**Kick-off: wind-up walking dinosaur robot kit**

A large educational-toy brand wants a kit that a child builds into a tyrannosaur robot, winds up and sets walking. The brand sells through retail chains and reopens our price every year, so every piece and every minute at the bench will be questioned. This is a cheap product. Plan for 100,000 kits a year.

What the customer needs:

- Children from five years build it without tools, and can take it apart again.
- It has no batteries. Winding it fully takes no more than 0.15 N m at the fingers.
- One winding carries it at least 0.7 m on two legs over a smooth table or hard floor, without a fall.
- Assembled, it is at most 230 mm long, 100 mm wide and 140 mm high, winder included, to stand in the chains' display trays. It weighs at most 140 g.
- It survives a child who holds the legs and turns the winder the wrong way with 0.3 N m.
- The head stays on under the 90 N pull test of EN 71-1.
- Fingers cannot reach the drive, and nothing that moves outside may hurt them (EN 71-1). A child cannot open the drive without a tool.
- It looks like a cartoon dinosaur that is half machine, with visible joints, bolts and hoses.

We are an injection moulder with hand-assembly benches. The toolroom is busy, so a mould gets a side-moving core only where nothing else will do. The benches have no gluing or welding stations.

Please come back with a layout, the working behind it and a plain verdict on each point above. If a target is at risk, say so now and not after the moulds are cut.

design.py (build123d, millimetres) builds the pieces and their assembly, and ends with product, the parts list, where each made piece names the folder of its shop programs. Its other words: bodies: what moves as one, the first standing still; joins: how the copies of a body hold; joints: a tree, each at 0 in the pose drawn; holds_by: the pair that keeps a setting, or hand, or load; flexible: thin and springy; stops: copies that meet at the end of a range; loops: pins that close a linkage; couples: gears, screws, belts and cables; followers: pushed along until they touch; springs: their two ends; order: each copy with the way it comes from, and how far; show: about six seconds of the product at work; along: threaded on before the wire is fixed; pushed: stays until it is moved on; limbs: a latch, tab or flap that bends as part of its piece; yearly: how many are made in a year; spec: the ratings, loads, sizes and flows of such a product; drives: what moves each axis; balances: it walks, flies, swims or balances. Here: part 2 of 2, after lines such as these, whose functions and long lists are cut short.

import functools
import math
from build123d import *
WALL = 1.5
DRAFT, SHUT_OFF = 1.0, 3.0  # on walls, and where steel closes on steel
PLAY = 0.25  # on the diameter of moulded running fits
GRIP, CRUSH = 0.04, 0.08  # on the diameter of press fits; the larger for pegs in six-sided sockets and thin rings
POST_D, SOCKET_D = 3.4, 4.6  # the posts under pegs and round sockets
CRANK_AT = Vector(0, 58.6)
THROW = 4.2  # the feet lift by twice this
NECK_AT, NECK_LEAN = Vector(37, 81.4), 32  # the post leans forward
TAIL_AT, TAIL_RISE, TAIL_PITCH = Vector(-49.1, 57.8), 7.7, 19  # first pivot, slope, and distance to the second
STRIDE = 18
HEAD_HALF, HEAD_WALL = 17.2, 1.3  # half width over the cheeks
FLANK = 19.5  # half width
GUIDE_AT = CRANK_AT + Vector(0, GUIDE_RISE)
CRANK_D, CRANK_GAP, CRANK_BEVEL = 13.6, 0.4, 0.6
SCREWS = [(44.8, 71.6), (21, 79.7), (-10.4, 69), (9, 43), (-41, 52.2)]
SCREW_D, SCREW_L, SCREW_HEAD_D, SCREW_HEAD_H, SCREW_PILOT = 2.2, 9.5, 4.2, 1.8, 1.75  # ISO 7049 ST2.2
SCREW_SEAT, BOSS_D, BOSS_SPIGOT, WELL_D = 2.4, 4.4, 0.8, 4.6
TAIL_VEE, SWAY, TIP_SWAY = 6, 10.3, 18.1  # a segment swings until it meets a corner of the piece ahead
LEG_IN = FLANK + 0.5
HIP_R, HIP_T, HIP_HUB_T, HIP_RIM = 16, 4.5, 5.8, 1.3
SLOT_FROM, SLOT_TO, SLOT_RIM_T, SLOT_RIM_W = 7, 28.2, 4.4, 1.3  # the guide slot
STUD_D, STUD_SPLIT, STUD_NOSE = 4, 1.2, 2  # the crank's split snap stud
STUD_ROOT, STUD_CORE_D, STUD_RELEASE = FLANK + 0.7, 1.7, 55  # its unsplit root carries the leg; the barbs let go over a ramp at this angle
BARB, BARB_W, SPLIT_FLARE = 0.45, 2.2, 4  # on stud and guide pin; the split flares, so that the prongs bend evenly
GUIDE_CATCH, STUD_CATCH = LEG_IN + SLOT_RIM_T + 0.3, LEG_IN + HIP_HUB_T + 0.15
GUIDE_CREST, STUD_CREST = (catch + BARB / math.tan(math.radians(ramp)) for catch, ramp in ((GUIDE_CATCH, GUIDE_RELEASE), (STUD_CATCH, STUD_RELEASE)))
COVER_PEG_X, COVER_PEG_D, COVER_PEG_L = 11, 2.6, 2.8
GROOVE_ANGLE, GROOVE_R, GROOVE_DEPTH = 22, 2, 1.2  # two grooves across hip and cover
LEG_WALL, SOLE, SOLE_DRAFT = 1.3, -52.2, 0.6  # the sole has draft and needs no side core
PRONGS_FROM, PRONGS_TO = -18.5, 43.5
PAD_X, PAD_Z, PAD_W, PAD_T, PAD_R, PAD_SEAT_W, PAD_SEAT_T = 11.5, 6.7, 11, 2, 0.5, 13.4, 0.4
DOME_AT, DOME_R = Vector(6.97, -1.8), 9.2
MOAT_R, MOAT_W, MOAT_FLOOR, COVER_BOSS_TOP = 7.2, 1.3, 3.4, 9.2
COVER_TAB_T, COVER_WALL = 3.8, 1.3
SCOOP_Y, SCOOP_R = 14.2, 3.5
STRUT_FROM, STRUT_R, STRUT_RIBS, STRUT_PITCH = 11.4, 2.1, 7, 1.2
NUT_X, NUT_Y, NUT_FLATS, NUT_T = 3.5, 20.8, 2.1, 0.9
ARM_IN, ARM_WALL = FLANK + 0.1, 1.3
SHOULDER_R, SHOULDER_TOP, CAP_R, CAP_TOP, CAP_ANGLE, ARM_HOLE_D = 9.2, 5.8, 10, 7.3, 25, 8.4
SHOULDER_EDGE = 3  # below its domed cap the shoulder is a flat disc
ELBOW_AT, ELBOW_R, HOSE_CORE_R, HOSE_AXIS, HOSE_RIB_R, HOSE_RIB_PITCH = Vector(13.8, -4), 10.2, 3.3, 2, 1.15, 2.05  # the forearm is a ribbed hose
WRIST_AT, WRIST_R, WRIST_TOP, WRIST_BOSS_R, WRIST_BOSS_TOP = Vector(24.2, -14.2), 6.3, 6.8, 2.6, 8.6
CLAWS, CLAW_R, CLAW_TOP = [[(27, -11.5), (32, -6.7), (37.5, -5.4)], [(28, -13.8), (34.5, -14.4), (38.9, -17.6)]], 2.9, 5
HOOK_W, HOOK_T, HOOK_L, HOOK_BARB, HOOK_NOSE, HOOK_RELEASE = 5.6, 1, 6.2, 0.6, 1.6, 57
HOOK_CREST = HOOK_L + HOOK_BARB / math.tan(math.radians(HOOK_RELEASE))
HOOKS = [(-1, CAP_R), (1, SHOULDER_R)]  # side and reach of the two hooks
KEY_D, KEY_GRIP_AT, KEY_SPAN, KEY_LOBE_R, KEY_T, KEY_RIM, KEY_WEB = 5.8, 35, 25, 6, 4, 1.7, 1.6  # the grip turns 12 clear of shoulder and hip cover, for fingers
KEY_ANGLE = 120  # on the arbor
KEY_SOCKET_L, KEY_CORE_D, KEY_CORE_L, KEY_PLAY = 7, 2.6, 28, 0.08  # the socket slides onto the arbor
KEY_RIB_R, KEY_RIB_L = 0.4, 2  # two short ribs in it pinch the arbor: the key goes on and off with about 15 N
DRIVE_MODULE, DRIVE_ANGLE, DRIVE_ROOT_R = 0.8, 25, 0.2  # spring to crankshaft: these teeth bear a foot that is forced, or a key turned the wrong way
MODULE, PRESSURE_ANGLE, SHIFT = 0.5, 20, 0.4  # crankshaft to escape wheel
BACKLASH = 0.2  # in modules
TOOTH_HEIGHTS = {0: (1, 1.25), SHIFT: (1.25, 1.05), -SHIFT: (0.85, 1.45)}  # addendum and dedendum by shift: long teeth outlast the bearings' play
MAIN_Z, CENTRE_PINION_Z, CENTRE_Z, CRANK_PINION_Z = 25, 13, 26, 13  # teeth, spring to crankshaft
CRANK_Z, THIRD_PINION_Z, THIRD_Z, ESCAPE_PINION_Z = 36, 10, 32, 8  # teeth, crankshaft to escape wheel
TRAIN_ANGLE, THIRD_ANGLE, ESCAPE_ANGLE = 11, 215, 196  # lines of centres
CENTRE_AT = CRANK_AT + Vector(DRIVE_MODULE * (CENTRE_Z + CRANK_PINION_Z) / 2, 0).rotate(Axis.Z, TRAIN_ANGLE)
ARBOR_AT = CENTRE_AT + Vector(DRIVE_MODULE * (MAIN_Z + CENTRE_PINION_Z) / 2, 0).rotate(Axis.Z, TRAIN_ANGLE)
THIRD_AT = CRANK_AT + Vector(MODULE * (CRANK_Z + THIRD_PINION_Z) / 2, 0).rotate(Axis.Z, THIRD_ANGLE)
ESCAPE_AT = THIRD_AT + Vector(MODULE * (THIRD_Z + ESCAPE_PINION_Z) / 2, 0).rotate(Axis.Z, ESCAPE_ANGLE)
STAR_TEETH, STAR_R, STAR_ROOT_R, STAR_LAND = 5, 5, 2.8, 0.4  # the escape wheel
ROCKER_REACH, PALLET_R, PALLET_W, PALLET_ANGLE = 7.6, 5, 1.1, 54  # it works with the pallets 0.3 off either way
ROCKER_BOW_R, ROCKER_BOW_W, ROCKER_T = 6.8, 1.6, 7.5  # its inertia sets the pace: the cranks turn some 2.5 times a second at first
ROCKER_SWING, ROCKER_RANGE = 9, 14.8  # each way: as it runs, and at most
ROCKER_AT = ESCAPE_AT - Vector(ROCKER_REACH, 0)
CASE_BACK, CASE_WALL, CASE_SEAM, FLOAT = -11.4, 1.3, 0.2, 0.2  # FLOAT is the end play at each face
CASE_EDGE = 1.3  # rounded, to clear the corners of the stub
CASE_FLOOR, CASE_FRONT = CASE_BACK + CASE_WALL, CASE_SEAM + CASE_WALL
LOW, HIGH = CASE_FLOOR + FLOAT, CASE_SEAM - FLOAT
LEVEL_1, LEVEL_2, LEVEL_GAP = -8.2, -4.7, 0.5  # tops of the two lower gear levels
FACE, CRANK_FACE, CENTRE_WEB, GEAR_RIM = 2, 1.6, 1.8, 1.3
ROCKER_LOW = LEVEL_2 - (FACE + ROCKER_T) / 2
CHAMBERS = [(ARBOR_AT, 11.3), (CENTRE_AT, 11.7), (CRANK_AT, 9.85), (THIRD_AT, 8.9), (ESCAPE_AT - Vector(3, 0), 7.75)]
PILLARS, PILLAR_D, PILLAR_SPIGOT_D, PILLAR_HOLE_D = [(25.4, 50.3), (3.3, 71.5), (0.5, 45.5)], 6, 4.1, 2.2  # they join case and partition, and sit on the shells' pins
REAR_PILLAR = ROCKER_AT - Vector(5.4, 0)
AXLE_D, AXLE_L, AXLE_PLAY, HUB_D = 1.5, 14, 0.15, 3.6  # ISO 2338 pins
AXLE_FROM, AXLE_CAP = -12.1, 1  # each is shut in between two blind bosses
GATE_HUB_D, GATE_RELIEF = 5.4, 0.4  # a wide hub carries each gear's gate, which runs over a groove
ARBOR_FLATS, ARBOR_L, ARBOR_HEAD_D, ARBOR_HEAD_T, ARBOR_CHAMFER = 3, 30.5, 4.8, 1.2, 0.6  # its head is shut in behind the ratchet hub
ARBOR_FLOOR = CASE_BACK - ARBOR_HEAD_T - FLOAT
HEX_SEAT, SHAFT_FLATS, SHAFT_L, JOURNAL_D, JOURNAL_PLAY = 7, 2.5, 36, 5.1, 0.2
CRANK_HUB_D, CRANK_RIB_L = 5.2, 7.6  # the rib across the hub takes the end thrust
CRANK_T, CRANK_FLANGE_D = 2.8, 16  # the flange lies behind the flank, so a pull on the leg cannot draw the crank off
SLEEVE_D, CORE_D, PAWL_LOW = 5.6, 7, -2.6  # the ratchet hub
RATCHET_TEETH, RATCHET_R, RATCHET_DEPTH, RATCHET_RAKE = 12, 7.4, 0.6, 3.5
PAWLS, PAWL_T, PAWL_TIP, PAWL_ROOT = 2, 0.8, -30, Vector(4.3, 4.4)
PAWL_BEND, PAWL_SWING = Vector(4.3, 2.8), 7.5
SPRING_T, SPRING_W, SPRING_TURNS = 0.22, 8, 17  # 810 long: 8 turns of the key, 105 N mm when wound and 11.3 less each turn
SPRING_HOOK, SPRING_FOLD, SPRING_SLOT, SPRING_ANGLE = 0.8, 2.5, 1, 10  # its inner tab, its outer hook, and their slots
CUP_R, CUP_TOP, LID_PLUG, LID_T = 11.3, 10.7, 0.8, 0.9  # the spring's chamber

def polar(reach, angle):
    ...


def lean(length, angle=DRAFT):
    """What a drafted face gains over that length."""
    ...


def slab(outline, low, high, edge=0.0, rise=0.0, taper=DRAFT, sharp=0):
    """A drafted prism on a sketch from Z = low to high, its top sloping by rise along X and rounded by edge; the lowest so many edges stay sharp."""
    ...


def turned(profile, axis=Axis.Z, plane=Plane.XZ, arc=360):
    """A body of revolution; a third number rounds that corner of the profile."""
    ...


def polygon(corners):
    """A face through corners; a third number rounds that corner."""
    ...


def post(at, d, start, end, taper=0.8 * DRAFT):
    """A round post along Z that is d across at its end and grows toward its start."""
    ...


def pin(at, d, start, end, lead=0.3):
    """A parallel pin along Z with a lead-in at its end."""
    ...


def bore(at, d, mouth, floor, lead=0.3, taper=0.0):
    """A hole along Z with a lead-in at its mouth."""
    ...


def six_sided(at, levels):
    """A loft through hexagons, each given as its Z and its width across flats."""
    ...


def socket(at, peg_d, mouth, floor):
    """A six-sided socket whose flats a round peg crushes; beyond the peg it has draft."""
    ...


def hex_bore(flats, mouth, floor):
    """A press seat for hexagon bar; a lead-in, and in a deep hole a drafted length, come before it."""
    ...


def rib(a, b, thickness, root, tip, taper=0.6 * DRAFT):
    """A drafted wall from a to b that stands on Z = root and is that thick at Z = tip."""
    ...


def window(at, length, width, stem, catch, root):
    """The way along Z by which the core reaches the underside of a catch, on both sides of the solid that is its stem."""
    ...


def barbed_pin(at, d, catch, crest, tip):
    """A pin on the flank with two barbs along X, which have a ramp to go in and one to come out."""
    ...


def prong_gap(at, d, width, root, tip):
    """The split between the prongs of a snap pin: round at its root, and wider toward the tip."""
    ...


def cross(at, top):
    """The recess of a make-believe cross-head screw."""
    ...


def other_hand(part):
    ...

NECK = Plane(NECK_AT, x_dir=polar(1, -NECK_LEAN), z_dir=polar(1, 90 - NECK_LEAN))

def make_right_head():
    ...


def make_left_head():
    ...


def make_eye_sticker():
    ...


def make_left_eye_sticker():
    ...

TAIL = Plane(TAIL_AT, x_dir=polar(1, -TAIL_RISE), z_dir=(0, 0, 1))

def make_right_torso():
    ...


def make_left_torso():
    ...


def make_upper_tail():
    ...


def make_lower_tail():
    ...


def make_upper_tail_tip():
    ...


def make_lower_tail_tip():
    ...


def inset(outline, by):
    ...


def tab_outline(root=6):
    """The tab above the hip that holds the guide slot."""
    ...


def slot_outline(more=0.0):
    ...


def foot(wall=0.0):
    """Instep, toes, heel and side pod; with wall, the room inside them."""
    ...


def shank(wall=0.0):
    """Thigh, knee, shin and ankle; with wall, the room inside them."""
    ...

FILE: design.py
def hip_notches(more=0.0):
    return [Solid.make_cylinder(GROOVE_R + more, HIP_T + 2, Plane(polar(HIP_R + GROOVE_R - GROOVE_DEPTH, GROOVE_ANGLE + turn) - Vector(0, 0, 1))) for turn in (0, 180)]


def between_prongs():
    """What is cut from the foot's inner side to leave a prong at toe and heel."""
    with BuildPart() as gap:
        with BuildSketch():
            with Locations(((PRONGS_FROM + PRONGS_TO) / 2, SOLE)):
                Rectangle(PRONGS_TO - PRONGS_FROM, 50)
        extrude(amount=-10, taper=-SHUT_OFF)
    return gap.part


@functools.cache
def make_right_leg():
    sockets = [(side * COVER_PEG_X, 0) for side in (1, -1)]
    with BuildPart() as dish:
        with BuildSketch(Plane.XY.offset(WALL)):
            Circle(HIP_R - HIP_RIM)
            add(inset(tab_outline(), HIP_RIM))
        extrude(amount=HIP_T)
        add(hip_notches(HIP_RIM - 0.2), mode=Mode.SUBTRACT)
        add([post(at, 5.2, 0, HIP_T - 0.1) for at in sockets], mode=Mode.SUBTRACT)
        add(slab(slot_outline(SLOT_RIM_W + 0.1), 0, SLOT_RIM_T), mode=Mode.SUBTRACT)
    with BuildPart() as leg:
        add(foot())
        add(rib((PAD_X - PAD_SEAT_W / 2, SOLE), (PAD_X + PAD_SEAT_W / 2, SOLE), 2 * PAD_SEAT_T - 2 * lean(PAD_SEAT_W, SOLE_DRAFT), 0, PAD_SEAT_W))
        add(shank())
        add(Solid.make_cone(HIP_R + lean(HIP_T), HIP_R, HIP_T))
        add(slab(tab_outline(), 0, HIP_T))
        add(foot(LEG_WALL), mode=Mode.SUBTRACT)
        add(shank(LEG_WALL), mode=Mode.SUBTRACT)
        add(dish.part, mode=Mode.SUBTRACT)
        add(post((0, 0), STUD_D + 3, WALL, HIP_HUB_T))
        add([post(polar(HIP_R + GROOVE_R - GROOVE_DEPTH, GROOVE_ANGLE + turn), 2 * GROOVE_R, HIP_T + 1, -1, DRAFT) for turn in (0, 180)], mode=Mode.SUBTRACT)
        add(between_prongs(), mode=Mode.SUBTRACT)
        add(slab(slot_outline(), 0, HIP_T, taper=-0.6 * DRAFT), mode=Mode.SUBTRACT)
        add(bore((0, 0), STUD_D + PLAY, 0, HIP_HUB_T, 0.4), mode=Mode.SUBTRACT)
        add([socket(at, COVER_PEG_D, HIP_T - 0.1, WALL) for at in sockets], mode=Mode.SUBTRACT)
    return leg.part


def make_left_leg():
    return other_hand(make_right_leg())


def make_foot_pad():
    with BuildPart() as pad:
        with BuildSketch():
            RectangleRounded(PAD_W, PAD_W, PAD_R)
        extrude(amount=PAD_T)
    return pad.part


def dome(wall=0.0):
    """The cover's dome with its moat and boss; with wall, the room inside."""
    radius, floor, top = DOME_R - wall, MOAT_FLOOR - wall, COVER_BOSS_TOP - 1.6 * wall
    rim, crest = DOME_AT + Vector(math.sqrt(radius ** 2 - DOME_AT.Y ** 2), -DOME_AT.Y), MOAT_R + MOAT_W + wall
    crest = Vector(crest + 0.1, DOME_AT.Y + math.sqrt(radius ** 2 - (crest + 0.1 - DOME_AT.X) ** 2))
    with BuildPart() as body:
        with BuildSketch(Plane.XZ) as profile:
            with BuildLine():
                ThreePointArc(rim, DOME_AT + polar(radius, 45), crest)
                Polyline(crest, (crest.X - 0.15, floor), (MOAT_R - wall + 0.1, floor), (MOAT_R - wall, top), (0, top), (0, -wall), *([(rim.X, -wall)] if wall else []), rim)
            make_face()
            fillet(profile.vertices().sort_by_distance((MOAT_R, top, 0))[0], 2 - wall)
        revolve(axis=Axis.Z)
    return body.part


def dome_grooves(more=0.0):
    path = Edge.make_circle(DOME_R + GROOVE_R - GROOVE_DEPTH, Plane.XZ.shift_origin((DOME_AT.X, 0, DOME_AT.Y)), -5, 86)
    groove = Solid.sweep(Wire.make_circle(GROOVE_R + more, Plane(path @ 0, z_dir=path % 0)), path)
    return [groove.rotate(Axis.Z, GROOVE_ANGLE + turn) for turn in (0, 180)]


def scoop(wall=0.0):
    with BuildSketch() as outline:
        with Locations((0, SCOOP_Y + 2)):
            SlotCenterToCenter(4, 2 * (SCOOP_R + wall), rotation=90)
    return slab(outline.sketch, COVER_TAB_T - wall, COVER_BOSS_TOP, taper=-20)


@functools.cache
def make_right_hip_cover():
    pegs = [(side * COVER_PEG_X, 0) for side in (1, -1)]
    ribs = [STRUT_FROM + k * STRUT_PITCH for k in range(1, STRUT_RIBS + 1)]
    strut = [(0, STRUT_FROM - 2), (STRUT_R, STRUT_FROM - 2), (STRUT_R, ribs[-1] + 1.8, 1.3), (0, ribs[-1] + 1.8)]
    with BuildPart() as room:
        add(dome(COVER_WALL))
        add(dome_grooves(COVER_WALL - 0.2), mode=Mode.SUBTRACT)
        add(scoop(COVER_WALL), mode=Mode.SUBTRACT)
        add(slab(inset(tab_outline(9), COVER_WALL), -1, COVER_TAB_T - COVER_WALL, 1.5, sharp=1))
        add(rib((0, STRUT_FROM + 1), (0, ribs[-1]), 2.2, 0, COVER_TAB_T + 0.4))
        add([post(at, POST_D, DOME_R, 0) for at in pegs], mode=Mode.SUBTRACT)
    with BuildPart() as cover:
        add(dome())
        add(scoop(), mode=Mode.SUBTRACT)
        add(slab(tab_outline(9), 0, COVER_TAB_T, 2.8, sharp=1))
        add(turned(strut, Axis.Y, Plane.XY).moved(Pos(0, 0, COVER_TAB_T - 0.1)))
        with Locations(*(Plane((0, y, COVER_TAB_T - 0.1), x_dir=(1, 0, 0), z_dir=(0, 1, 0)) for y in ribs)):
            Torus(STRUT_R - 0.15, 0.55)
        with BuildSketch(Plane.XY.offset(COVER_TAB_T)):
            with Locations((NUT_X, NUT_Y), (-NUT_X, NUT_Y)):
                RegularPolygon(NUT_FLATS / 2, 6, major_radius=False, rotation=30)
        extrude(amount=NUT_T)
        add(dome_grooves(), mode=Mode.SUBTRACT)
        add(cross(Vector(), COVER_BOSS_TOP), mode=Mode.SUBTRACT)
        add(room.part, mode=Mode.SUBTRACT)
        add([pin(at, COVER_PEG_D, 0, -COVER_PEG_L) for at in pegs])
    return cover.part


def make_left_hip_cover():
    return other_hand(make_right_hip_cover())


def hose_line():
    start, bend = ELBOW_AT + polar(ELBOW_R, 172), ELBOW_AT + polar(ELBOW_R, 270)
    return Wire([Edge.make_three_point_arc(start, ELBOW_AT + polar(ELBOW_R, 225), bend), Edge.make_line(bend, WRIST_AT - Vector(2, 0))])


def arch(half, plane):
    """The round-topped outline of the forearm's hose, open below."""
    with BuildLine() as line:
        Line((half, -1), (half, HOSE_AXIS))
        ThreePointArc((half, HOSE_AXIS), (0, HOSE_AXIS + half), (-half, HOSE_AXIS))
        Line((-half, HOSE_AXIS), (-half, -1))
    return plane * line.wire()


def arm_body(wall=0.0):
    """Shoulder, hose, wrist and claws; with wall, the room inside them."""
    line = hose_line()
    frames = [Plane(line @ (u := s * HOSE_RIB_PITCH / line.length), x_dir=(line % u).rotate(Axis.Z, 90), z_dir=line % u) for s in range(13)]
    claws = []
    for points in CLAWS:
        with BuildSketch() as claw:
            SlotArc(Edge.make_three_point_arc(*points), 2 * (CLAW_R - wall))
        claws.append(slab(claw.sketch, -1, CLAW_TOP - wall, CLAW_R - wall - 0.3))
    with BuildPart() as body:
        add(turned([(0, -1), (SHOULDER_R - wall + 0.05, -1), (SHOULDER_R - wall - 0.15, SHOULDER_TOP - wall, SHOULDER_EDGE - wall), (0, SHOULDER_TOP - wall)]))
        add(Solid.sweep(arch(HOSE_CORE_R - wall, frames[0]).close(), line))
        add(claws)
        if wall:
            wrist = [(0, -1), (WRIST_R - wall, -1), (WRIST_R - wall - 0.15, WRIST_TOP - 1.9, 0.5), (1.3, WRIST_TOP - 1.9), (1.2, WRIST_BOSS_TOP - wall), (0, WRIST_BOSS_TOP - wall)]
        else:
            wrist = [(0, -1), (WRIST_R, -1), (WRIST_R - 0.15, WRIST_TOP, 1.4), (WRIST_BOSS_R + 1.1, WRIST_TOP), (WRIST_BOSS_R + 0.8, WRIST_TOP - 0.6), (WRIST_BOSS_R + 0.05, WRIST_TOP - 0.6),
                     (WRIST_BOSS_R, WRIST_BOSS_TOP, 1), (0, WRIST_BOSS_TOP)]
            hoops = [arch(HOSE_CORE_R - 0.35, frame) for frame in frames[1:11]]
            add([Solid.sweep(Wire.make_circle(HOSE_RIB_R, Plane(hoop @ 0, z_dir=hoop % 0)), hoop) for hoop in hoops])
            add(turned([(0, -1), (CAP_R + 0.05, -1), (CAP_R - 0.15, CAP_TOP, 5.8), (0, CAP_TOP)], arc=180).rotate(Axis.Z, CAP_ANGLE))
        add(turned(wrist).moved(Pos(WRIST_AT)))
    return body.part


def hook(side, reach):
    """A snap hook that goes into a slot of the flank."""
    crest, end = reach + HOOK_BARB + 0.05, -HOOK_L - HOOK_NOSE
    profile = [(reach - HOOK_T - 0.3, 0), (reach - HOOK_T + 0.1, -HOOK_L), (reach - 0.6, end), (reach - 0.1, end), (crest, -HOOK_CREST - 0.15), (crest, -HOOK_CREST), (reach + 0.05, -HOOK_L), (reach - 0.05, 0)]
    with BuildPart() as blade:
        with BuildSketch(Plane.XZ):
            add(polygon([(side * x, z) for x, z in profile]))
        extrude(amount=HOOK_W / 2, both=True)
        draft(blade.faces().filter_by(Axis.Y), Plane.XY, -DRAFT)
    return blade.part


@functools.cache
def plain_arm():
    with BuildPart() as arm:
        add(arm_body())
        split(bisect_by=Plane.XY)
        add(arm_body(ARM_WALL), mode=Mode.SUBTRACT)
        add([hook(*h) for h in HOOKS])
    return arm.part


def make_right_arm():
    with BuildPart() as arm:
        add(plain_arm())
        add(post((0, 0), ARM_HOLE_D, CAP_TOP + 1, 1, 2 * DRAFT), mode=Mode.SUBTRACT)
    return arm.part


def make_left_arm():
    return other_hand(plain_arm())


def make_key():
    lobe = KEY_SPAN / 2 - KEY_LOBE_R
    with BuildSketch() as grip:
        with Locations((KEY_GRIP_AT, lobe), (KEY_GRIP_AT, -lobe)):
            Circle(KEY_LOBE_R)
        with Locations((KEY_GRIP_AT - 0.2, 0)):
            Rectangle(1.5 * KEY_LOBE_R, 2 * lobe)
        fillet(grip.vertices().filter_by(lambda v: abs(v.Y) < lobe), 4)
    with BuildPart() as hexagon:
        add(six_sided((0, 0), [(0, ARBOR_FLATS + 0.6), (0.5, ARBOR_FLATS + KEY_PLAY + 0.12), (KEY_SOCKET_L, ARBOR_FLATS + KEY_PLAY)]))
        add([pin((0, side * ((ARBOR_FLATS - CRUSH) / 2 + KEY_RIB_R)), 2 * KEY_RIB_R, KEY_SOCKET_L, KEY_SOCKET_L - ARBOR_CHAMFER - KEY_RIB_L) for side in (1, -1)], mode=Mode.SUBTRACT)
    with BuildPart() as key:
        add(slab(grip.sketch, 0, KEY_T / 2, 1))
        mirror(about=Plane.XY)
        add(turned([(0, 0), (0, KEY_D / 2, 0.4), (KEY_GRIP_AT - 2.4, KEY_D / 2, 2), (KEY_GRIP_AT - 2.4, 0)], Axis.X, Plane.XY))
        for side in (1, -1):
            with BuildSketch(Plane.XY.offset(side * KEY_WEB / 2)):
                add(inset(grip.sketch, KEY_RIM))
            extrude(amount=side * KEY_D, mode=Mode.SUBTRACT)
        add(Plane.YZ * hexagon.part, mode=Mode.SUBTRACT)
        add(Plane.YZ * post((0, 0), KEY_CORE_D - 0.3, 0, KEY_CORE_L, 0.6 * DRAFT), mode=Mode.SUBTRACT)
    return key.part


def gear(teeth, shift=0, module=MODULE, pressure_angle=PRESSURE_ANGLE, root_round=0.0):
    """An involute spur gear's outline with a tooth on +X. With root_round, an arc at least that deep joins the flanks."""
    pitch, angle = module * teeth / 2, math.radians(pressure_angle)
    base, tip, root = pitch * math.cos(angle), pitch + module * TOOTH_HEIGHTS[shift][0], pitch - module * TOOTH_HEIGHTS[shift][1]
    half = module * (math.pi / 2 + 2 * shift * math.tan(angle) - BACKLASH / 2) / (2 * pitch) + math.tan(angle) - angle
    start = max(base, root + root_round)
    flank = [(r, math.degrees(half - math.tan(a := math.acos(base / r)) + a)) for r in (start, (start + tip) / 2, tip)]
    edges, step = [], 360 / teeth
    for turn in (k * step for k in range(teeth)):
        rise, fall = ([polar(r, turn + side * a) for r, a in flank] for side in (-1, 1))
        gap = [fall[0], *(polar(root, turn + a) for a in (flank[0][1], step - flank[0][1]) if root < base), polar(start, turn + step - flank[0][1])]
        floor = [Edge.make_three_point_arc(gap[0], polar(root, turn + step / 2), gap[-1])] if root_round else map(Edge.make_line, gap, gap[1:])
        edges += [Edge.make_three_point_arc(*rise), Edge.make_line(rise[-1], fall[-1]), Edge.make_three_point_arc(*fall[::-1]), *floor]
    return Face(Wire(edges))


def drive_gear(teeth):
    return gear(teeth, 0, DRIVE_MODULE, DRIVE_ANGLE, DRIVE_ROOT_R)


def inside_rim(teeth):
    """The diameter to which a drive gear is cored out."""
    return DRIVE_MODULE * (teeth - 2 * TOOTH_HEIGHTS[0][1]) - 2 * GEAR_RIM


def layer(outline, low, high):
    return Solid.extrude(outline.face().moved(Pos(0, 0, low)), (0, 0, high - low))


def axle_hole():
    return Solid.make_cylinder((AXLE_D + AXLE_PLAY) / 2, 2 * AXLE_L, Plane.XY.offset(-AXLE_L))


def gate_groove(at, face, way):
    """A ring sunk in a wall of the case, so that a gear bears only on the land round its pin."""
    inner, outer = HUB_D / 2 - 0.2, GATE_HUB_D / 2 + 0.3
    return turned([(inner - 0.1, face), (outer + 0.1, face), (outer, face + way * GATE_RELIEF), (inner, face + way * GATE_RELIEF)]).moved(Pos(at))


def make_main_wheel():
    """First gear; a pocket with saw teeth takes the ratchet's pawls."""
    step = 360 / RATCHET_TEETH
    with BuildPart() as wheel:
        add(layer(drive_gear(MAIN_Z), LEVEL_2 + LEVEL_GAP, HIGH))
        with BuildSketch(Plane.XY.offset(PAWL_LOW - FLOAT)):
            Polygon(*(polar(r, k * step + a) for k in range(RATCHET_TEETH) for r, a in ((RATCHET_R - RATCHET_DEPTH, -RATCHET_RAKE), (RATCHET_R, 0))), align=None)
        extrude(amount=HIGH - PAWL_LOW + FLOAT, mode=Mode.SUBTRACT)
        Cylinder((SLEEVE_D + PLAY) / 2, AXLE_L, mode=Mode.SUBTRACT)
    return wheel.part


def make_ratchet_hub():
    """Sleeve on the arbor with two springy pawls, and the core that the mainspring winds on."""
    tip = polar(RATCHET_R - 0.15, PAWL_TIP + 0.6)
    across = (PAWL_ROOT - tip).normalized().rotate(Axis.Z, 90) * PAWL_T
    with BuildSketch() as pawl:
        Polygon(tip, PAWL_ROOT, PAWL_ROOT + across, tip + across, align=None)
        SlotCenterPoint((PAWL_ROOT + across * 1.2) * 0.75, PAWL_ROOT + across * 1.2, 2)
    with BuildPart() as hub:
        add(post((0, 0), SLEEVE_D - 0.1, PAWL_LOW, CASE_BACK, 0.6 * DRAFT))
        add(post((0, 0), CORE_D - 0.1, PAWL_LOW, CUP_TOP + LID_T, 0.7 * DRAFT))
        with BuildSketch(Plane.XY.offset(PAWL_LOW)):
            with PolarLocations(0, PAWLS):
                add(pawl.sketch)
        extrude(amount=HIGH - PAWL_LOW)
        add(hex_bore(ARBOR_FLATS, CASE_BACK, CUP_TOP + LID_T), mode=Mode.SUBTRACT)
        add(rib((-SPRING_SLOT / 2, CORE_D / 2 - SPRING_HOOK), (-SPRING_SLOT / 2, CORE_D), SPRING_SLOT, CUP_TOP + 2, CASE_FRONT), mode=Mode.SUBTRACT)
    return hub.part


def make_mainspring():
    """A flat spiral, half wound, with a tab in the core and a hook round the cup's wall; running down, it turns the core clockwise."""
    first, last = CORE_D / 2 + 0.15, CUP_R - 0.25 - SPRING_T
    grow = (last - first) / (2 * SPRING_TURNS)
    inner, outer = CORE_D / 2 - SPRING_HOOK + 0.1, CUP_R + CASE_WALL + 0.1
    with BuildPart() as spring:
        with BuildSketch():
            with BuildLine():
                for out in (0, SPRING_T):
                    for k in range(2 * SPRING_TURNS):
                        side, near, far = (-1) ** k, first + k * grow + out, first + (k + 1) * grow + out
                        ThreePointArc((0, side * near), (side * (near + far) / 2, -side * grow / 2), (0, -side * far))
                Polyline((0, first), (0, inner), (-SPRING_T, inner), (-SPRING_T, first + SPRING_T), (0, first + SPRING_T))
                Polyline((0, last), (SPRING_T, last), (SPRING_T, outer + SPRING_T), (-SPRING_FOLD, outer + SPRING_T), (-SPRING_FOLD, outer), (0, outer), (0, last + SPRING_T))
            make_face()
        extrude(amount=SPRING_W)
    return spring.part


def make_centre_wheel():
    with BuildPart() as wheel:
        add(layer(drive_gear(CENTRE_Z), LEVEL_1 + LEVEL_GAP, LEVEL_2))
        add(post((0, 0), inside_rim(CENTRE_Z), LEVEL_1, LEVEL_2 - CENTRE_WEB, DRAFT), mode=Mode.SUBTRACT)
        add(layer(drive_gear(CENTRE_PINION_Z), LEVEL_2, HIGH - FLOAT / 2))
        add(post((0, 0), inside_rim(CENTRE_PINION_Z), HIGH, LEVEL_2, DRAFT), mode=Mode.SUBTRACT)
        add([post((0, 0), d, LEVEL_2, end, DRAFT) for d, end in ((GATE_HUB_D, LOW), (HUB_D, HIGH))])
        add(axle_hole(), mode=Mode.SUBTRACT)
    return wheel.part


def make_crank_wheel():
    """Pinion and wheel on the crankshaft; their hubs are its journals."""
    with BuildPart() as wheel:
        add(layer(gear(CRANK_Z, -SHIFT), LEVEL_1 - CRANK_FACE, LEVEL_1))
        add(layer(drive_gear(CRANK_PINION_Z), LEVEL_1, LEVEL_2 + FLOAT))
        add([post((0, 0), JOURNAL_D, LEVEL_1, end, 0.6 * DRAFT) for end in (CASE_BACK, -CASE_BACK)])
        add(hex_bore(SHAFT_FLATS, -CASE_BACK, CASE_BACK), mode=Mode.SUBTRACT)
    return wheel.part


def make_third_wheel():
    with BuildPart() as wheel:
        add(layer(gear(THIRD_PINION_Z, SHIFT), LOW, HIGH - FACE - FLOAT))
        add(layer(gear(THIRD_Z, -SHIFT), HIGH - FACE - FLOAT, HIGH - FLOAT))
        add(post((0, 0), GATE_HUB_D, HIGH - FACE, HIGH))
        add(axle_hole(), mode=Mode.SUBTRACT)
    return wheel.part


def star():
    step, land = 360 / STAR_TEETH, math.degrees(STAR_LAND / 2 / STAR_R)
    return polygon([tuple(polar(r, k * step + a))[:2] for k in range(STAR_TEETH) for r, a in ((STAR_R, -land), (STAR_R, land), (STAR_ROOT_R, step / 2))])


def make_escape_wheel():
    with BuildPart() as wheel:
        add(layer(star(), LEVEL_2 - FACE, LEVEL_2))
        add(layer(gear(ESCAPE_PINION_Z, SHIFT), LEVEL_2, HIGH))
        add(post((0, 0), GATE_HUB_D, LEVEL_2, LOW))
        add(axle_hole(), mode=Mode.SUBTRACT)
    return wheel.part


def rocker_outline():
    """An anchor whose two pallets span one and a half teeth of the escape wheel."""
    wheel = Vector(ROCKER_REACH, 0)
    with BuildSketch() as anchor:
        SlotArc(Edge.make_three_point_arc(*(wheel + polar(ROCKER_BOW_R, 180 + a) for a in (-PALLET_ANGLE, 0, PALLET_ANGLE))), ROCKER_BOW_W)
        for angle in (180 - PALLET_ANGLE, 180 + PALLET_ANGLE):
            SlotCenterPoint(wheel + polar((PALLET_R + ROCKER_BOW_R) / 2, angle), wheel + polar(PALLET_R, angle), PALLET_W)
    return anchor.face()


def make_rocker():
    with BuildPart() as rocker:
        add(slab(rocker_outline(), ROCKER_LOW, ROCKER_LOW + ROCKER_T, taper=0.6 * DRAFT))
        add([post((0, 0), HUB_D, ROCKER_LOW, end, DRAFT) for end in (LOW, HIGH)])
        add(axle_hole(), mode=Mode.SUBTRACT)
    return rocker.part


def case_outline():
    with BuildSketch() as outline:
        for at, radius in CHAMBERS:
            with Locations(at):
                Circle(radius + CASE_WALL)
        for at, to in zip([*PILLARS, REAR_PILLAR], ((CENTRE_AT + ARBOR_AT) / 2, (CENTRE_AT + CRANK_AT) / 2, (CRANK_AT + THIRD_AT) / 2, ROCKER_AT)):
            SlotCenterPoint((Vector(at) + to) / 2, at, PILLAR_D)
    return outline.sketch

AXLES = [CENTRE_AT, THIRD_AT, ESCAPE_AT, ROCKER_AT]


def make_motor_case():
    with BuildPart() as case:
        add(other_hand(slab(case_outline(), -CASE_SEAM, -CASE_BACK, CASE_EDGE, taper=0.6 * DRAFT)))
        add([post(at, 2 * radius - 0.2, CASE_SEAM, CASE_FLOOR, 0.6 * DRAFT) for at, radius in CHAMBERS], mode=Mode.SUBTRACT)
        add([post(ARBOR_AT + polar(6.5, TRAIN_ANGLE + turn), 2.2, CASE_FLOOR, LEVEL_2 + LEVEL_GAP - FLOAT, DRAFT) for turn in (-95, 0, 95)])
        add([pin(at, PILLAR_SPIGOT_D, CASE_SEAM, CASE_FRONT, 0.2) for at in [*PILLARS, REAR_PILLAR]])
        add([post(at, PILLAR_HOLE_D, CASE_BACK, CASE_FRONT, 0.6 * DRAFT) for at in [*PILLARS, REAR_PILLAR]], mode=Mode.SUBTRACT)
        add(post(ARBOR_AT, SLEEVE_D + 2.4, CASE_BACK, ARBOR_FLOOR - CASE_WALL, DRAFT))
        add([bore(at, d + JOURNAL_PLAY, CASE_FLOOR, end, 0.15) for at, d, end in ((ARBOR_AT, SLEEVE_D - 0.05, ARBOR_FLOOR), (CRANK_AT, JOURNAL_D + 0.03, CASE_BACK))], mode=Mode.SUBTRACT)
        add([gate_groove(at, CASE_FLOOR, -1) for at in (CENTRE_AT, ESCAPE_AT)], mode=Mode.SUBTRACT)
        add([post(at, HUB_D, CASE_BACK, AXLE_FROM - AXLE_CAP, DRAFT) for at in AXLES])
        add([bore(at, AXLE_D - GRIP / 2, CASE_FLOOR, AXLE_FROM, 0.15) for at in AXLES], mode=Mode.SUBTRACT)
    return case.part


def make_motor_partition():
    """Closes the gear case and carries the spring's cup."""
    with BuildPart() as partition:
        add(layer(case_outline(), CASE_SEAM, CASE_FRONT))
        add(post(ARBOR_AT, 2 * (CUP_R + CASE_WALL) - 0.3, CASE_FRONT, CUP_TOP, DRAFT))
        add(post(CRANK_AT, JOURNAL_D + 3, CASE_FRONT, -CASE_BACK, DRAFT))
        add(post(ARBOR_AT, 2 * CUP_R - 0.3, CUP_TOP, CASE_FRONT, 0.7 * DRAFT), mode=Mode.SUBTRACT)
        add(bore(ARBOR_AT, 2 * CUP_R, CUP_TOP, CUP_TOP - LID_PLUG, 0.1), mode=Mode.SUBTRACT)
        add(Location(ARBOR_AT, SPRING_ANGLE) * rib((SPRING_SLOT / 2, CUP_R - 1), (SPRING_SLOT / 2, CUP_R + 2), SPRING_SLOT, CUP_TOP + 1, CASE_FRONT), mode=Mode.SUBTRACT)
        add(post(CRANK_AT, JOURNAL_D + JOURNAL_PLAY, CASE_SEAM, -CASE_BACK, 0.6 * DRAFT), mode=Mode.SUBTRACT)
        add(gate_groove(THIRD_AT, CASE_SEAM, 1), mode=Mode.SUBTRACT)
        add([post(at, HUB_D, CASE_FRONT, AXLE_FROM + AXLE_L + FLOAT + AXLE_CAP, DRAFT) for at in AXLES])
        add([bore(at, AXLE_D + 0.1, CASE_SEAM, AXLE_FROM + AXLE_L + FLOAT, 0.25) for at in AXLES], mode=Mode.SUBTRACT)
        holes = [(ARBOR_AT, CORE_D + 0.1 + PLAY), *((at, PILLAR_SPIGOT_D - CRUSH) for at in [*PILLARS, REAR_PILLAR])]
        add([bore(at, d, CASE_SEAM, CASE_FRONT, 0.15) for at, d in holes], mode=Mode.SUBTRACT)
    return partition.part


def make_spring_lid():
    with BuildPart() as lid:
        add(pin((0, 0), 2 * CUP_R + CRUSH, CUP_TOP, CUP_TOP - LID_PLUG))
        with BuildSketch(Plane.XY.offset(CUP_TOP)):
            Circle(CUP_R + CASE_WALL - 0.15)
        extrude(amount=LID_T)
        add(bore((0, 0), CORE_D + PLAY, CUP_TOP - LID_PLUG, CUP_TOP + LID_T), mode=Mode.SUBTRACT)
    return lid.part


def make_winding_arbor():
    with BuildPart() as arbor:
        with BuildSketch():
            RegularPolygon(ARBOR_FLATS / 2, 6, major_radius=False)
        extrude(amount=ARBOR_L)
        add(pin((0, 0), 2 * ARBOR_FLATS / math.sqrt(3) + 0.02, 0, ARBOR_L, ARBOR_CHAMFER), mode=Mode.INTERSECT)
        add(turned([(0, -ARBOR_HEAD_T), (ARBOR_HEAD_D / 2, -ARBOR_HEAD_T, 0.3), (ARBOR_HEAD_D / 2, 0, 0.2), (0, 0)]))
    return arbor.part


def make_crankshaft():
    with BuildPart() as shaft:
        with BuildSketch():
            RegularPolygon(SHAFT_FLATS / 2, 6, major_radius=False)
        extrude(amount=SHAFT_L / 2, both=True)
    return shaft.part


def make_crank():
    """A disc that lies flush in the flank, with a split snap stud for the hip."""
    stud, back, tip = Vector(0, -THROW), FLANK - CRANK_T, STUD_CATCH + STUD_NOSE
    with BuildPart() as crank:
        with BuildSketch(Plane.XY.offset(back)):
            Circle(CRANK_FLANGE_D / 2)
        extrude(amount=CRANK_T - WALL - 2 * FLOAT)
        add(post((0, 0), CRANK_D, back, FLANK + 0.3))
        add(post((0, 0), CRANK_HUB_D, back, FLOAT + GATE_RELIEF - CASE_BACK, DRAFT))
        add(rib((-CRANK_RIB_L / 2, 0), (CRANK_RIB_L / 2, 0), CASE_WALL, back, FLOAT - CASE_BACK, DRAFT))
        add(hex_bore(SHAFT_FLATS, FLOAT - CASE_BACK, SHAFT_L / 2), mode=Mode.SUBTRACT)
        add(window(stud, STUD_D + 2, BARB_W, pin(stud, STUD_D, 0, tip), STUD_CREST, back), mode=Mode.SUBTRACT)
        add(barbed_pin(stud, STUD_D, STUD_CATCH, STUD_CREST, tip))
        add(post(stud, STUD_CORE_D, back, STUD_ROOT - WALL, DRAFT), mode=Mode.SUBTRACT)
        add(prong_gap(stud, STUD_D, STUD_SPLIT, STUD_ROOT, tip), mode=Mode.SUBTRACT)
    return crank.part


def make_axle():
    with BuildPart() as axle:
        with BuildSketch():
            Circle(AXLE_D / 2)
        extrude(amount=AXLE_L)
        chamfer(axle.edges().filter_by(GeomType.CIRCLE), 0.15)
    return axle.part


def make_screw():
    with BuildPart() as screw:
        add(turned([(0, -SCREW_L), (0.2, -SCREW_L), (SCREW_D / 2, 1.8 - SCREW_L), (SCREW_D / 2, 0), (SCREW_HEAD_D / 2, 0), (SCREW_HEAD_D / 2, SCREW_HEAD_H, 0.9), (0, SCREW_HEAD_H)]))
        with BuildSketch(Plane.XY.offset(SCREW_HEAD_H)):
            for angle in (0, 90):
                Rectangle(2.2, 0.5, rotation=angle)
        extrude(amount=-1.1, mode=Mode.SUBTRACT)
    return screw.part


def meshing(at, teeth, angle, other_at, other_teeth):
    """The angle at which the other gear meshes with one that stands at angle."""
    line = math.degrees(math.atan2((other_at - at).Y, (other_at - at).X))
    return line + 180 + (180 - (angle - line) * teeth) / other_teeth


def hip(side):
    """Where a leg hangs on its crank, and how its guide pin tilts it; side: 1 right, -1 left."""
    stud = CRANK_AT + polar(side * THROW, -90 - STRIDE)
    return stud, math.degrees(math.atan2(stud.X - GUIDE_AT.X, GUIDE_AT.Y - stud.Y))


CENTRE_TURN = meshing(CRANK_AT, CRANK_PINION_Z, -STRIDE, CENTRE_AT, CENTRE_Z)
MAIN_TURN = min((meshing(CENTRE_AT, CENTRE_PINION_Z, CENTRE_TURN, ARBOR_AT, MAIN_Z) + k * 360 / MAIN_Z for k in range(MAIN_Z)), key=lambda a: (SPRING_ANGLE - a) % (360 / RATCHET_TEETH))
THIRD_TURN = meshing(CRANK_AT, CRANK_Z, -STRIDE, THIRD_AT, THIRD_PINION_Z)
ESCAPE_TURN = meshing(THIRD_AT, THIRD_Z, THIRD_TURN, ESCAPE_AT, ESCAPE_PINION_Z)
ROCKER_TURN = -ROCKER_SWING * math.sin(math.radians(STAR_TEETH * ESCAPE_TURN))

PAD_UNDER = SOLE - PAD_SEAT_T - PAD_T + lean(PAD_Z - PAD_W / 2, SOLE_DRAFT)
TOY = Location(Plane((0, 0, -PAD_UNDER), x_dir=(0, -1, 0), z_dir=(-1, 0, 0))) * Location(*hip(1)).inverse()
LEGS = {side: TOY * Location(*hip(side)) * Pos(0, 0, side * LEG_IN) for side in (1, -1)}
PADS = {side: LEGS[side] * Pos(PAD_X, SOLE - PAD_SEAT_T, 0) * Rot(90 - side * SOLE_DRAFT, 0, 0) * Pos(0, side * PAD_Z, 0) for side in (1, -1)}
ARBOR = TOY * Location(ARBOR_AT, SPRING_ANGLE)
CRANK = TOY * Location(CRANK_AT, -STRIDE)


def at(point, z=0.0, frame=TOY):
    return tuple((frame * Pos(Vector(point) + Vector(0, 0, z))).position)


def way(direction, frame=TOY):
    return tuple(Vector(at(direction, 0, frame)) - frame.position)


RIGHT, LEFT, TAIL_UP, TAIL_BACK = way((0, 0, 1)), way((0, 0, -1)), way(TAIL.y_dir), way(-TAIL.x_dir)

if __name__ == "__main__":
    screw, axle, crank, pad = make_screw(), make_axle(), make_crank(), make_foot_pad()
    assembly = Compound(children=[
        TOY * make_right_torso(),  # Right torso shell-1
        TOY * make_left_torso(),  # Left torso shell-1
        *[TOY * Pos(x, y, -SCREW_SEAT) * Rot(180, 0, 0) * screw for x, y in SCREWS],  # Torso screw
        TOY * make_motor_case(),  # Motor case-1
        TOY * make_motor_partition(),  # Motor partition-1
        ARBOR * make_spring_lid(),  # Spring lid-1
        *[TOY * Pos(centre) * Pos(0, 0, AXLE_FROM) * axle for centre in AXLES],  # Gear pin
        ARBOR * Pos(0, 0, CASE_FRONT + FLOAT) * make_mainspring(),  # Mainspring-1
        ARBOR * make_ratchet_hub(),  # Ratchet hub-1
        ARBOR * Pos(0, 0, CASE_BACK) * make_winding_arbor(),  # Winding arbor-1
        ARBOR * Pos(0, 0, CASE_BACK + ARBOR_L - KEY_SOCKET_L) * Rot(0, 0, KEY_ANGLE) * Location(Plane.YZ).inverse() * make_key(),  # Key-1
        TOY * Location(ARBOR_AT, MAIN_TURN) * make_main_wheel(),  # Main wheel-1
        TOY * Location(CENTRE_AT, CENTRE_TURN) * make_centre_wheel(),  # Centre wheel-1
        CRANK * make_crank_wheel(),  # Crank wheel-1
        CRANK * make_crankshaft(),  # Crankshaft-1
        CRANK * crank,  # Crank-1
        CRANK * Rot(180, 0, 0) * crank,  # Crank-2
        TOY * Location(THIRD_AT, THIRD_TURN) * make_third_wheel(),  # Third wheel-1
        TOY * Location(ESCAPE_AT, ESCAPE_TURN) * make_escape_wheel(),  # Escape wheel-1
        TOY * Location(ROCKER_AT, ROCKER_TURN) * make_rocker(),  # Rocker-1
        LEGS[1] * make_right_leg(),  # Right leg-1
        LEGS[-1] * make_left_leg(),  # Left leg-1
        LEGS[1] * Pos(0, 0, HIP_T) * make_right_hip_cover(),  # Right hip cover-1
        LEGS[-1] * Pos(0, 0, -HIP_T) * make_left_hip_cover(),  # Left hip cover-1
        *[PADS[side] * pad for side in (1, -1)],  # Foot pad
        TOY * Pos(ARBOR_AT) * Pos(0, 0, ARM_IN) * make_right_arm(),  # Right arm-1
        TOY * Pos(ARBOR_AT) * Pos(0, 0, -ARM_IN) * make_left_arm(),  # Left arm-1
        TOY * make_right_head(),  # Right head half-1
        TOY * make_left_head(),  # Left head half-1
        TOY * Pos(0, 0, HEAD_HALF) * make_eye_sticker(),  # Eye sticker-1
        TOY * Rot(0, 180, 0) * Pos(0, 0, HEAD_HALF) * make_left_eye_sticker(),  # Left eye sticker-1
        TOY * TAIL.location * make_upper_tail(),  # Upper tail shell-1
        TOY * TAIL.location * make_lower_tail(),  # Lower tail shell-1
        TOY * TAIL.location * make_upper_tail_tip(),  # Upper tail tip-1
        TOY * TAIL.location * make_lower_tail_tip(),  # Lower tail tip-1
    ])

LIGHT, DARK, NATURAL = "#6cb82e plastic", "#14782c plastic", "white plastic"


def made(folder, material, finish):
    return {"folder": folder, "material": material, "finish": finish}


def axle_joint(name, centre, on="torso", **more):
    return {"name": name, "type": "hinge", "on": on, "moves": name, "at": at(centre), "axis": LEFT, **more}


def pawl_limb(name, side):
    """A pawl bends inward from its spoke while the key winds."""
    xs, ys = sorted((side * (PAWL_BEND.X - 0.6), side * RATCHET_R)), sorted((side * PAWL_BEND.Y, -side * RATCHET_R))
    box = [[xs[0], ys[0], PAWL_LOW - 0.05], [xs[1], ys[1], HIGH + 0.05]]
    return {"name": name, "of": "Ratchet hub-1", "box": box, "at": at(PAWL_BEND * side, 0, ARBOR), "axis": RIGHT, "range": [-PAWL_SWING, 0]}


def put(*copies, side=RIGHT, travel=30):
    return {"put": list(copies), "from": side, "travel": travel}


product = {
    "name": "Wind-up walking dinosaur robot toy kit",
    "yearly": 100000,
    "pieces": {
        "Right torso shell": made("right_torso", "ABS", DARK),
        "Left torso shell": made("left_torso", "ABS", DARK),
        "Right head half": made("right_head", "ABS", LIGHT),
        "Left head half": made("left_head", "ABS", LIGHT),
        "Right leg": made("right_leg", "ABS", LIGHT),
        "Left leg": made("left_leg", "ABS", LIGHT),
        "Right hip cover": made("right_hip_cover", "ABS", LIGHT),
        "Left hip cover": made("left_hip_cover", "ABS", LIGHT),
        "Right arm": made("right_arm", "ABS", LIGHT),
        "Left arm": made("left_arm", "ABS", LIGHT),
        "Upper tail shell": made("upper_tail", "ABS", LIGHT),
        "Lower tail shell": made("lower_tail", "ABS", LIGHT),
        "Upper tail tip": made("upper_tail_tip", "ABS", LIGHT),
        "Lower tail tip": made("lower_tail_tip", "ABS", LIGHT),
        "Key": made("key", "acetal (POM)", DARK),
        "Foot pad": made("foot_pad", "rubber EPDM", "black rubber"),
        "Eye sticker": made("eye_sticker", "PVC", NATURAL),
        "Left eye sticker": made("left_eye_sticker", "PVC", NATURAL),
        "Motor case": made("motor_case", "acetal (POM)", NATURAL),
        "Motor partition": made("motor_partition", "acetal (POM)", NATURAL),
        "Spring lid": made("spring_lid", "acetal (POM)", NATURAL),
        "Ratchet hub": made("ratchet_hub", "acetal (POM)", NATURAL),
        "Main wheel": made("main_wheel", "PA6", NATURAL),
        "Centre wheel": made("centre_wheel", "acetal (POM)", NATURAL),
        "Crank wheel": made("crank_wheel", "PA6", NATURAL),
        "Third wheel": made("third_wheel", "acetal (POM)", NATURAL),
        "Escape wheel": made("escape_wheel", "PA6", NATURAL),
        "Rocker": made("rocker", "acetal (POM)", NATURAL),
        "Crank": made("crank", "acetal (POM)", DARK),
        "Winding arbor": made("winding_arbor", "cold-heading steel C10C", "zinc steel"),
        "Crankshaft": made("crankshaft", "free-cutting steel 11SMnPb30", "steel"),
        "Mainspring": {"bought": "clockwork mainspring 8 x 0.22 x 810, 0.105 N m", "material": "spring steel", "finish": "blackened steel", "flexible": True},
        "Gear pin": {"bought": "ISO2338 1.5x14"},
        "Torso screw": {"bought": "TAPPING 2.2x9.5"},
    },
    "bodies": {
        "torso": ["Right torso shell-1", "Left torso shell-1"],
        "crank": ["Crank wheel-1", "Crankshaft-1", "Crank-1", "Crank-2"],
        "right leg": ["Right leg-1", "Right hip cover-1", "Foot pad-1"],
        "left leg": ["Left leg-1", "Left hip cover-1", "Foot pad-2"],
        "centre wheel": ["Centre wheel-1"],
        "main wheel": ["Main wheel-1"],
        "key": ["Ratchet hub-1", "Winding arbor-1", "Key-1"],
        "third wheel": ["Third wheel-1"],
        "escape wheel": ["Escape wheel-1"],
        "rocker": ["Rocker-1"],
        "head": ["Right head half-1", "Left head half-1", "Eye sticker-1", "Left eye sticker-1"],
        "tail": ["Upper tail shell-1", "Lower tail shell-1"],
        "tail tip": ["Upper tail tip-1", "Lower tail tip-1"],
    },
    "joins": [
        ["Motor partition-1", "Motor case-1", "press"], ["Spring lid-1", "Motor partition-1", "press"],
        *([f"Gear pin-{n + 1}", "Motor case-1", "press"] for n in range(len(AXLES))),
        ["Winding arbor-1", "Ratchet hub-1", "press"], ["Key-1", "Winding arbor-1", "press"],
        *([copy, "Crankshaft-1", "press"] for copy in ("Crank wheel-1", "Crank-1", "Crank-2")),
        # Covers, head halves and tail shells hold by pegs that crush the flats of their sockets, and pull apart again by hand
        ["Right hip cover-1", "Right leg-1", "press"], ["Left hip cover-1", "Left leg-1", "press"],
        ["Foot pad-1", "Right leg-1", "glue"], ["Foot pad-2", "Left leg-1", "glue"],  # pads and stickers are self-adhesive
        ["Right arm-1", "Right torso shell-1", "snap"], ["Left arm-1", "Left torso shell-1", "snap"],
        ["Right head half-1", "Left head half-1", "press"],
        ["Eye sticker-1", "Right head half-1", "glue"], ["Left eye sticker-1", "Left head half-1", "glue"],
        # A leg is pushed straight on over the barbs of stud and guide pin, and then runs free behind them
        ["Left leg-1", "Crank-2", "snap"], ["Right leg-1", "Crank-1", "snap"],
        *([f"{shell} tail shell-1", f"{side} torso shell-1", "snap"] for shell in ("Upper", "Lower") for side in ("Right", "Left")),
        ["Upper tail shell-1", "Lower tail shell-1", "press"], ["Upper tail tip-1", "Lower tail tip-1", "press"],
    ],
    "joints": [
        axle_joint("crank", CRANK_AT),
        axle_joint("right leg", hip(1)[0], "crank"),
        axle_joint("left leg", hip(-1)[0], "crank"),
        axle_joint("centre wheel", CENTRE_AT),
        axle_joint("main wheel", ARBOR_AT),
        axle_joint("key", ARBOR_AT, "main wheel"),  # the pawls let it turn only the winding way, until the spring is tight after 8 turns
        axle_joint("third wheel", THIRD_AT),
        axle_joint("escape wheel", ESCAPE_AT),
        axle_joint("rocker", ROCKER_AT, range=[ROCKER_TURN - ROCKER_RANGE, ROCKER_TURN + ROCKER_RANGE]),
        # The neck holds by its fit alone; where that is loose, the head's weight turns it straight ahead
        {"name": "neck", "type": "hinge", "on": "torso", "moves": "head", "at": at(NECK_AT), "axis": way(NECK.z_dir), "holds_by": ["Right head half-1", "Right torso shell-1"]},
        # Nothing holds the two tail joints: they sway between their stops as the toy rocks
        {"name": "tail", "type": "hinge", "on": "torso", "moves": "tail", "at": at(TAIL_AT), "axis": TAIL_UP, "range": [-SWAY, SWAY], "holds_by": "hand"},
        {"name": "tail tip", "type": "hinge", "on": "tail", "moves": "tail tip", "at": at(TAIL_AT - TAIL.x_dir * TAIL_PITCH), "axis": TAIL_UP, "range": [-TIP_SWAY, TIP_SWAY], "holds_by": "hand"},
    ],
    "stops": [
        *({"joint": "tail", "at": side * SWAY, "between": ["Upper tail shell-1", shell]} for side, shell in ((1, "Right torso shell-1"), (-1, "Left torso shell-1"))),
        *({"joint": "tail tip", "at": side * TIP_SWAY, "between": ["Upper tail tip-1", "Upper tail shell-1"]} for side in (1, -1)),
    ],
    "loops": [{"between": [leg, "torso"], "type": "slot", "at": at(GUIDE_AT, side * (LEG_IN + 1)), "axis": LEFT, "along": way((0, 1, 0), LEGS[side])} for leg, side in (("right leg", 1), ("left leg", -1))],
    "couples": [
        {"follows": "centre wheel", "drive": "crank", "ratio": -CRANK_PINION_Z / CENTRE_Z, "between": ["Centre wheel-1", "Crank wheel-1"]},
        {"follows": "main wheel", "drive": "centre wheel", "ratio": -CENTRE_PINION_Z / MAIN_Z, "between": ["Main wheel-1", "Centre wheel-1"]},
        {"follows": "third wheel", "drive": "crank", "ratio": -CRANK_Z / THIRD_PINION_Z, "between": ["Third wheel-1", "Crank wheel-1"]},
        {"follows": "escape wheel", "drive": "third wheel", "ratio": -THIRD_Z / ESCAPE_PINION_Z, "between": ["Escape wheel-1", "Third wheel-1"]},
    ],
    "followers": [{"joint": "rocker", "between": ["Rocker-1", "Escape wheel-1"], "pushed": True},
                  *({"joint": name, "between": [name, "Main wheel-1"], "toward": 1} for name in ("front pawl", "rear pawl"))],
    "limbs": [pawl_limb("front pawl", 1), pawl_limb("rear pawl", -1)],
    "springs": [{"copy": "Mainspring-1", "from": ["torso", at((0, CUP_R + 0.5), 6, ARBOR)], "to": ["key", at((0, CORE_D / 2 - 0.4), 6, ARBOR)]}],
    # Starting takes up to 0.014 N m, and walking on about 0.009. Through the gears, at 76%, the spring gives the peak when wound and the rated torque three turns later.
    # It works one way only, has no brake, and carries the toy some 0.9 m in fifteen seconds
    "drives": [{"joint": "crank", "by": ["Mainspring-1", "Ratchet hub-1"], "rated": 0.014, "peak": 0.02, "speed": 900}],
    "balances": True,  # it has no control: it rocks from foot to foot, and rests on both
    "order": [
        {"group": "winder", "steps": [{"put": ["Ratchet hub-1"]}, put("Winding arbor-1", side=LEFT, travel=40)]},
        {"group": "motor", "steps": [
            {"put": ["Motor case-1"]},
            put(*(f"Gear pin-{n + 1}" for n in range(len(AXLES)))),
            put("Crank wheel-1"), put("Centre wheel-1"), put("Escape wheel-1"), put("Rocker-1"), put("Third wheel-1"), put("Main wheel-1"), put("@winder"),
            put("Motor partition-1"), put("Mainspring-1"), put("Spring lid-1"),  # a winder coils the spring and pushes it into its cup
            put("Crankshaft-1", travel=40), put("Crank-1"), put("Crank-2", side=LEFT)]},
        {"put": ["Right torso shell-1"]},
        put("@motor", side=LEFT, travel=40),
        put("Left torso shell-1", side=LEFT),
        put(*(f"Torso screw-{n + 1}" for n in range(len(SCREWS))), side=LEFT),
        put("Left leg-1", side=LEFT), put("Left hip cover-1", side=LEFT),
        put("Right leg-1"), put("Right hip cover-1"),
        put("Right arm-1"), put("Left arm-1", side=LEFT),
        put("Left head half-1", side=LEFT), put("Right head half-1"),
        {"group": "tail tip", "steps": [{"put": ["Lower tail tip-1"]}, put("Upper tail tip-1", side=TAIL_UP)]},
        {"group": "tail", "steps": [{"put": ["Lower tail shell-1"]}, put("@tail tip", side=TAIL_UP), put("Upper tail shell-1", side=TAIL_UP)]},
        put("@tail", side=TAIL_BACK),
        put("Eye sticker-1"), put("Left eye sticker-1", side=LEFT),
        put("Foot pad-1", "Foot pad-2", side=(0, 0, -1)),
        put("Key-1"),
    ],
    "show": [
        {"move": {"neck": 25, "tail": 6, "tail tip": 12}, "seconds": 0.6},
        {"move": {"neck": 0}, "seconds": 0.5},
        {"move": {"key": -720}, "seconds": 2},
        {"move": {"crank": 1800, "tail": -6, "tail tip": -12}, "seconds": 3, "steady": True},
    ],
    "spec": {"size": [None, 200, None], "grams": 123},
}
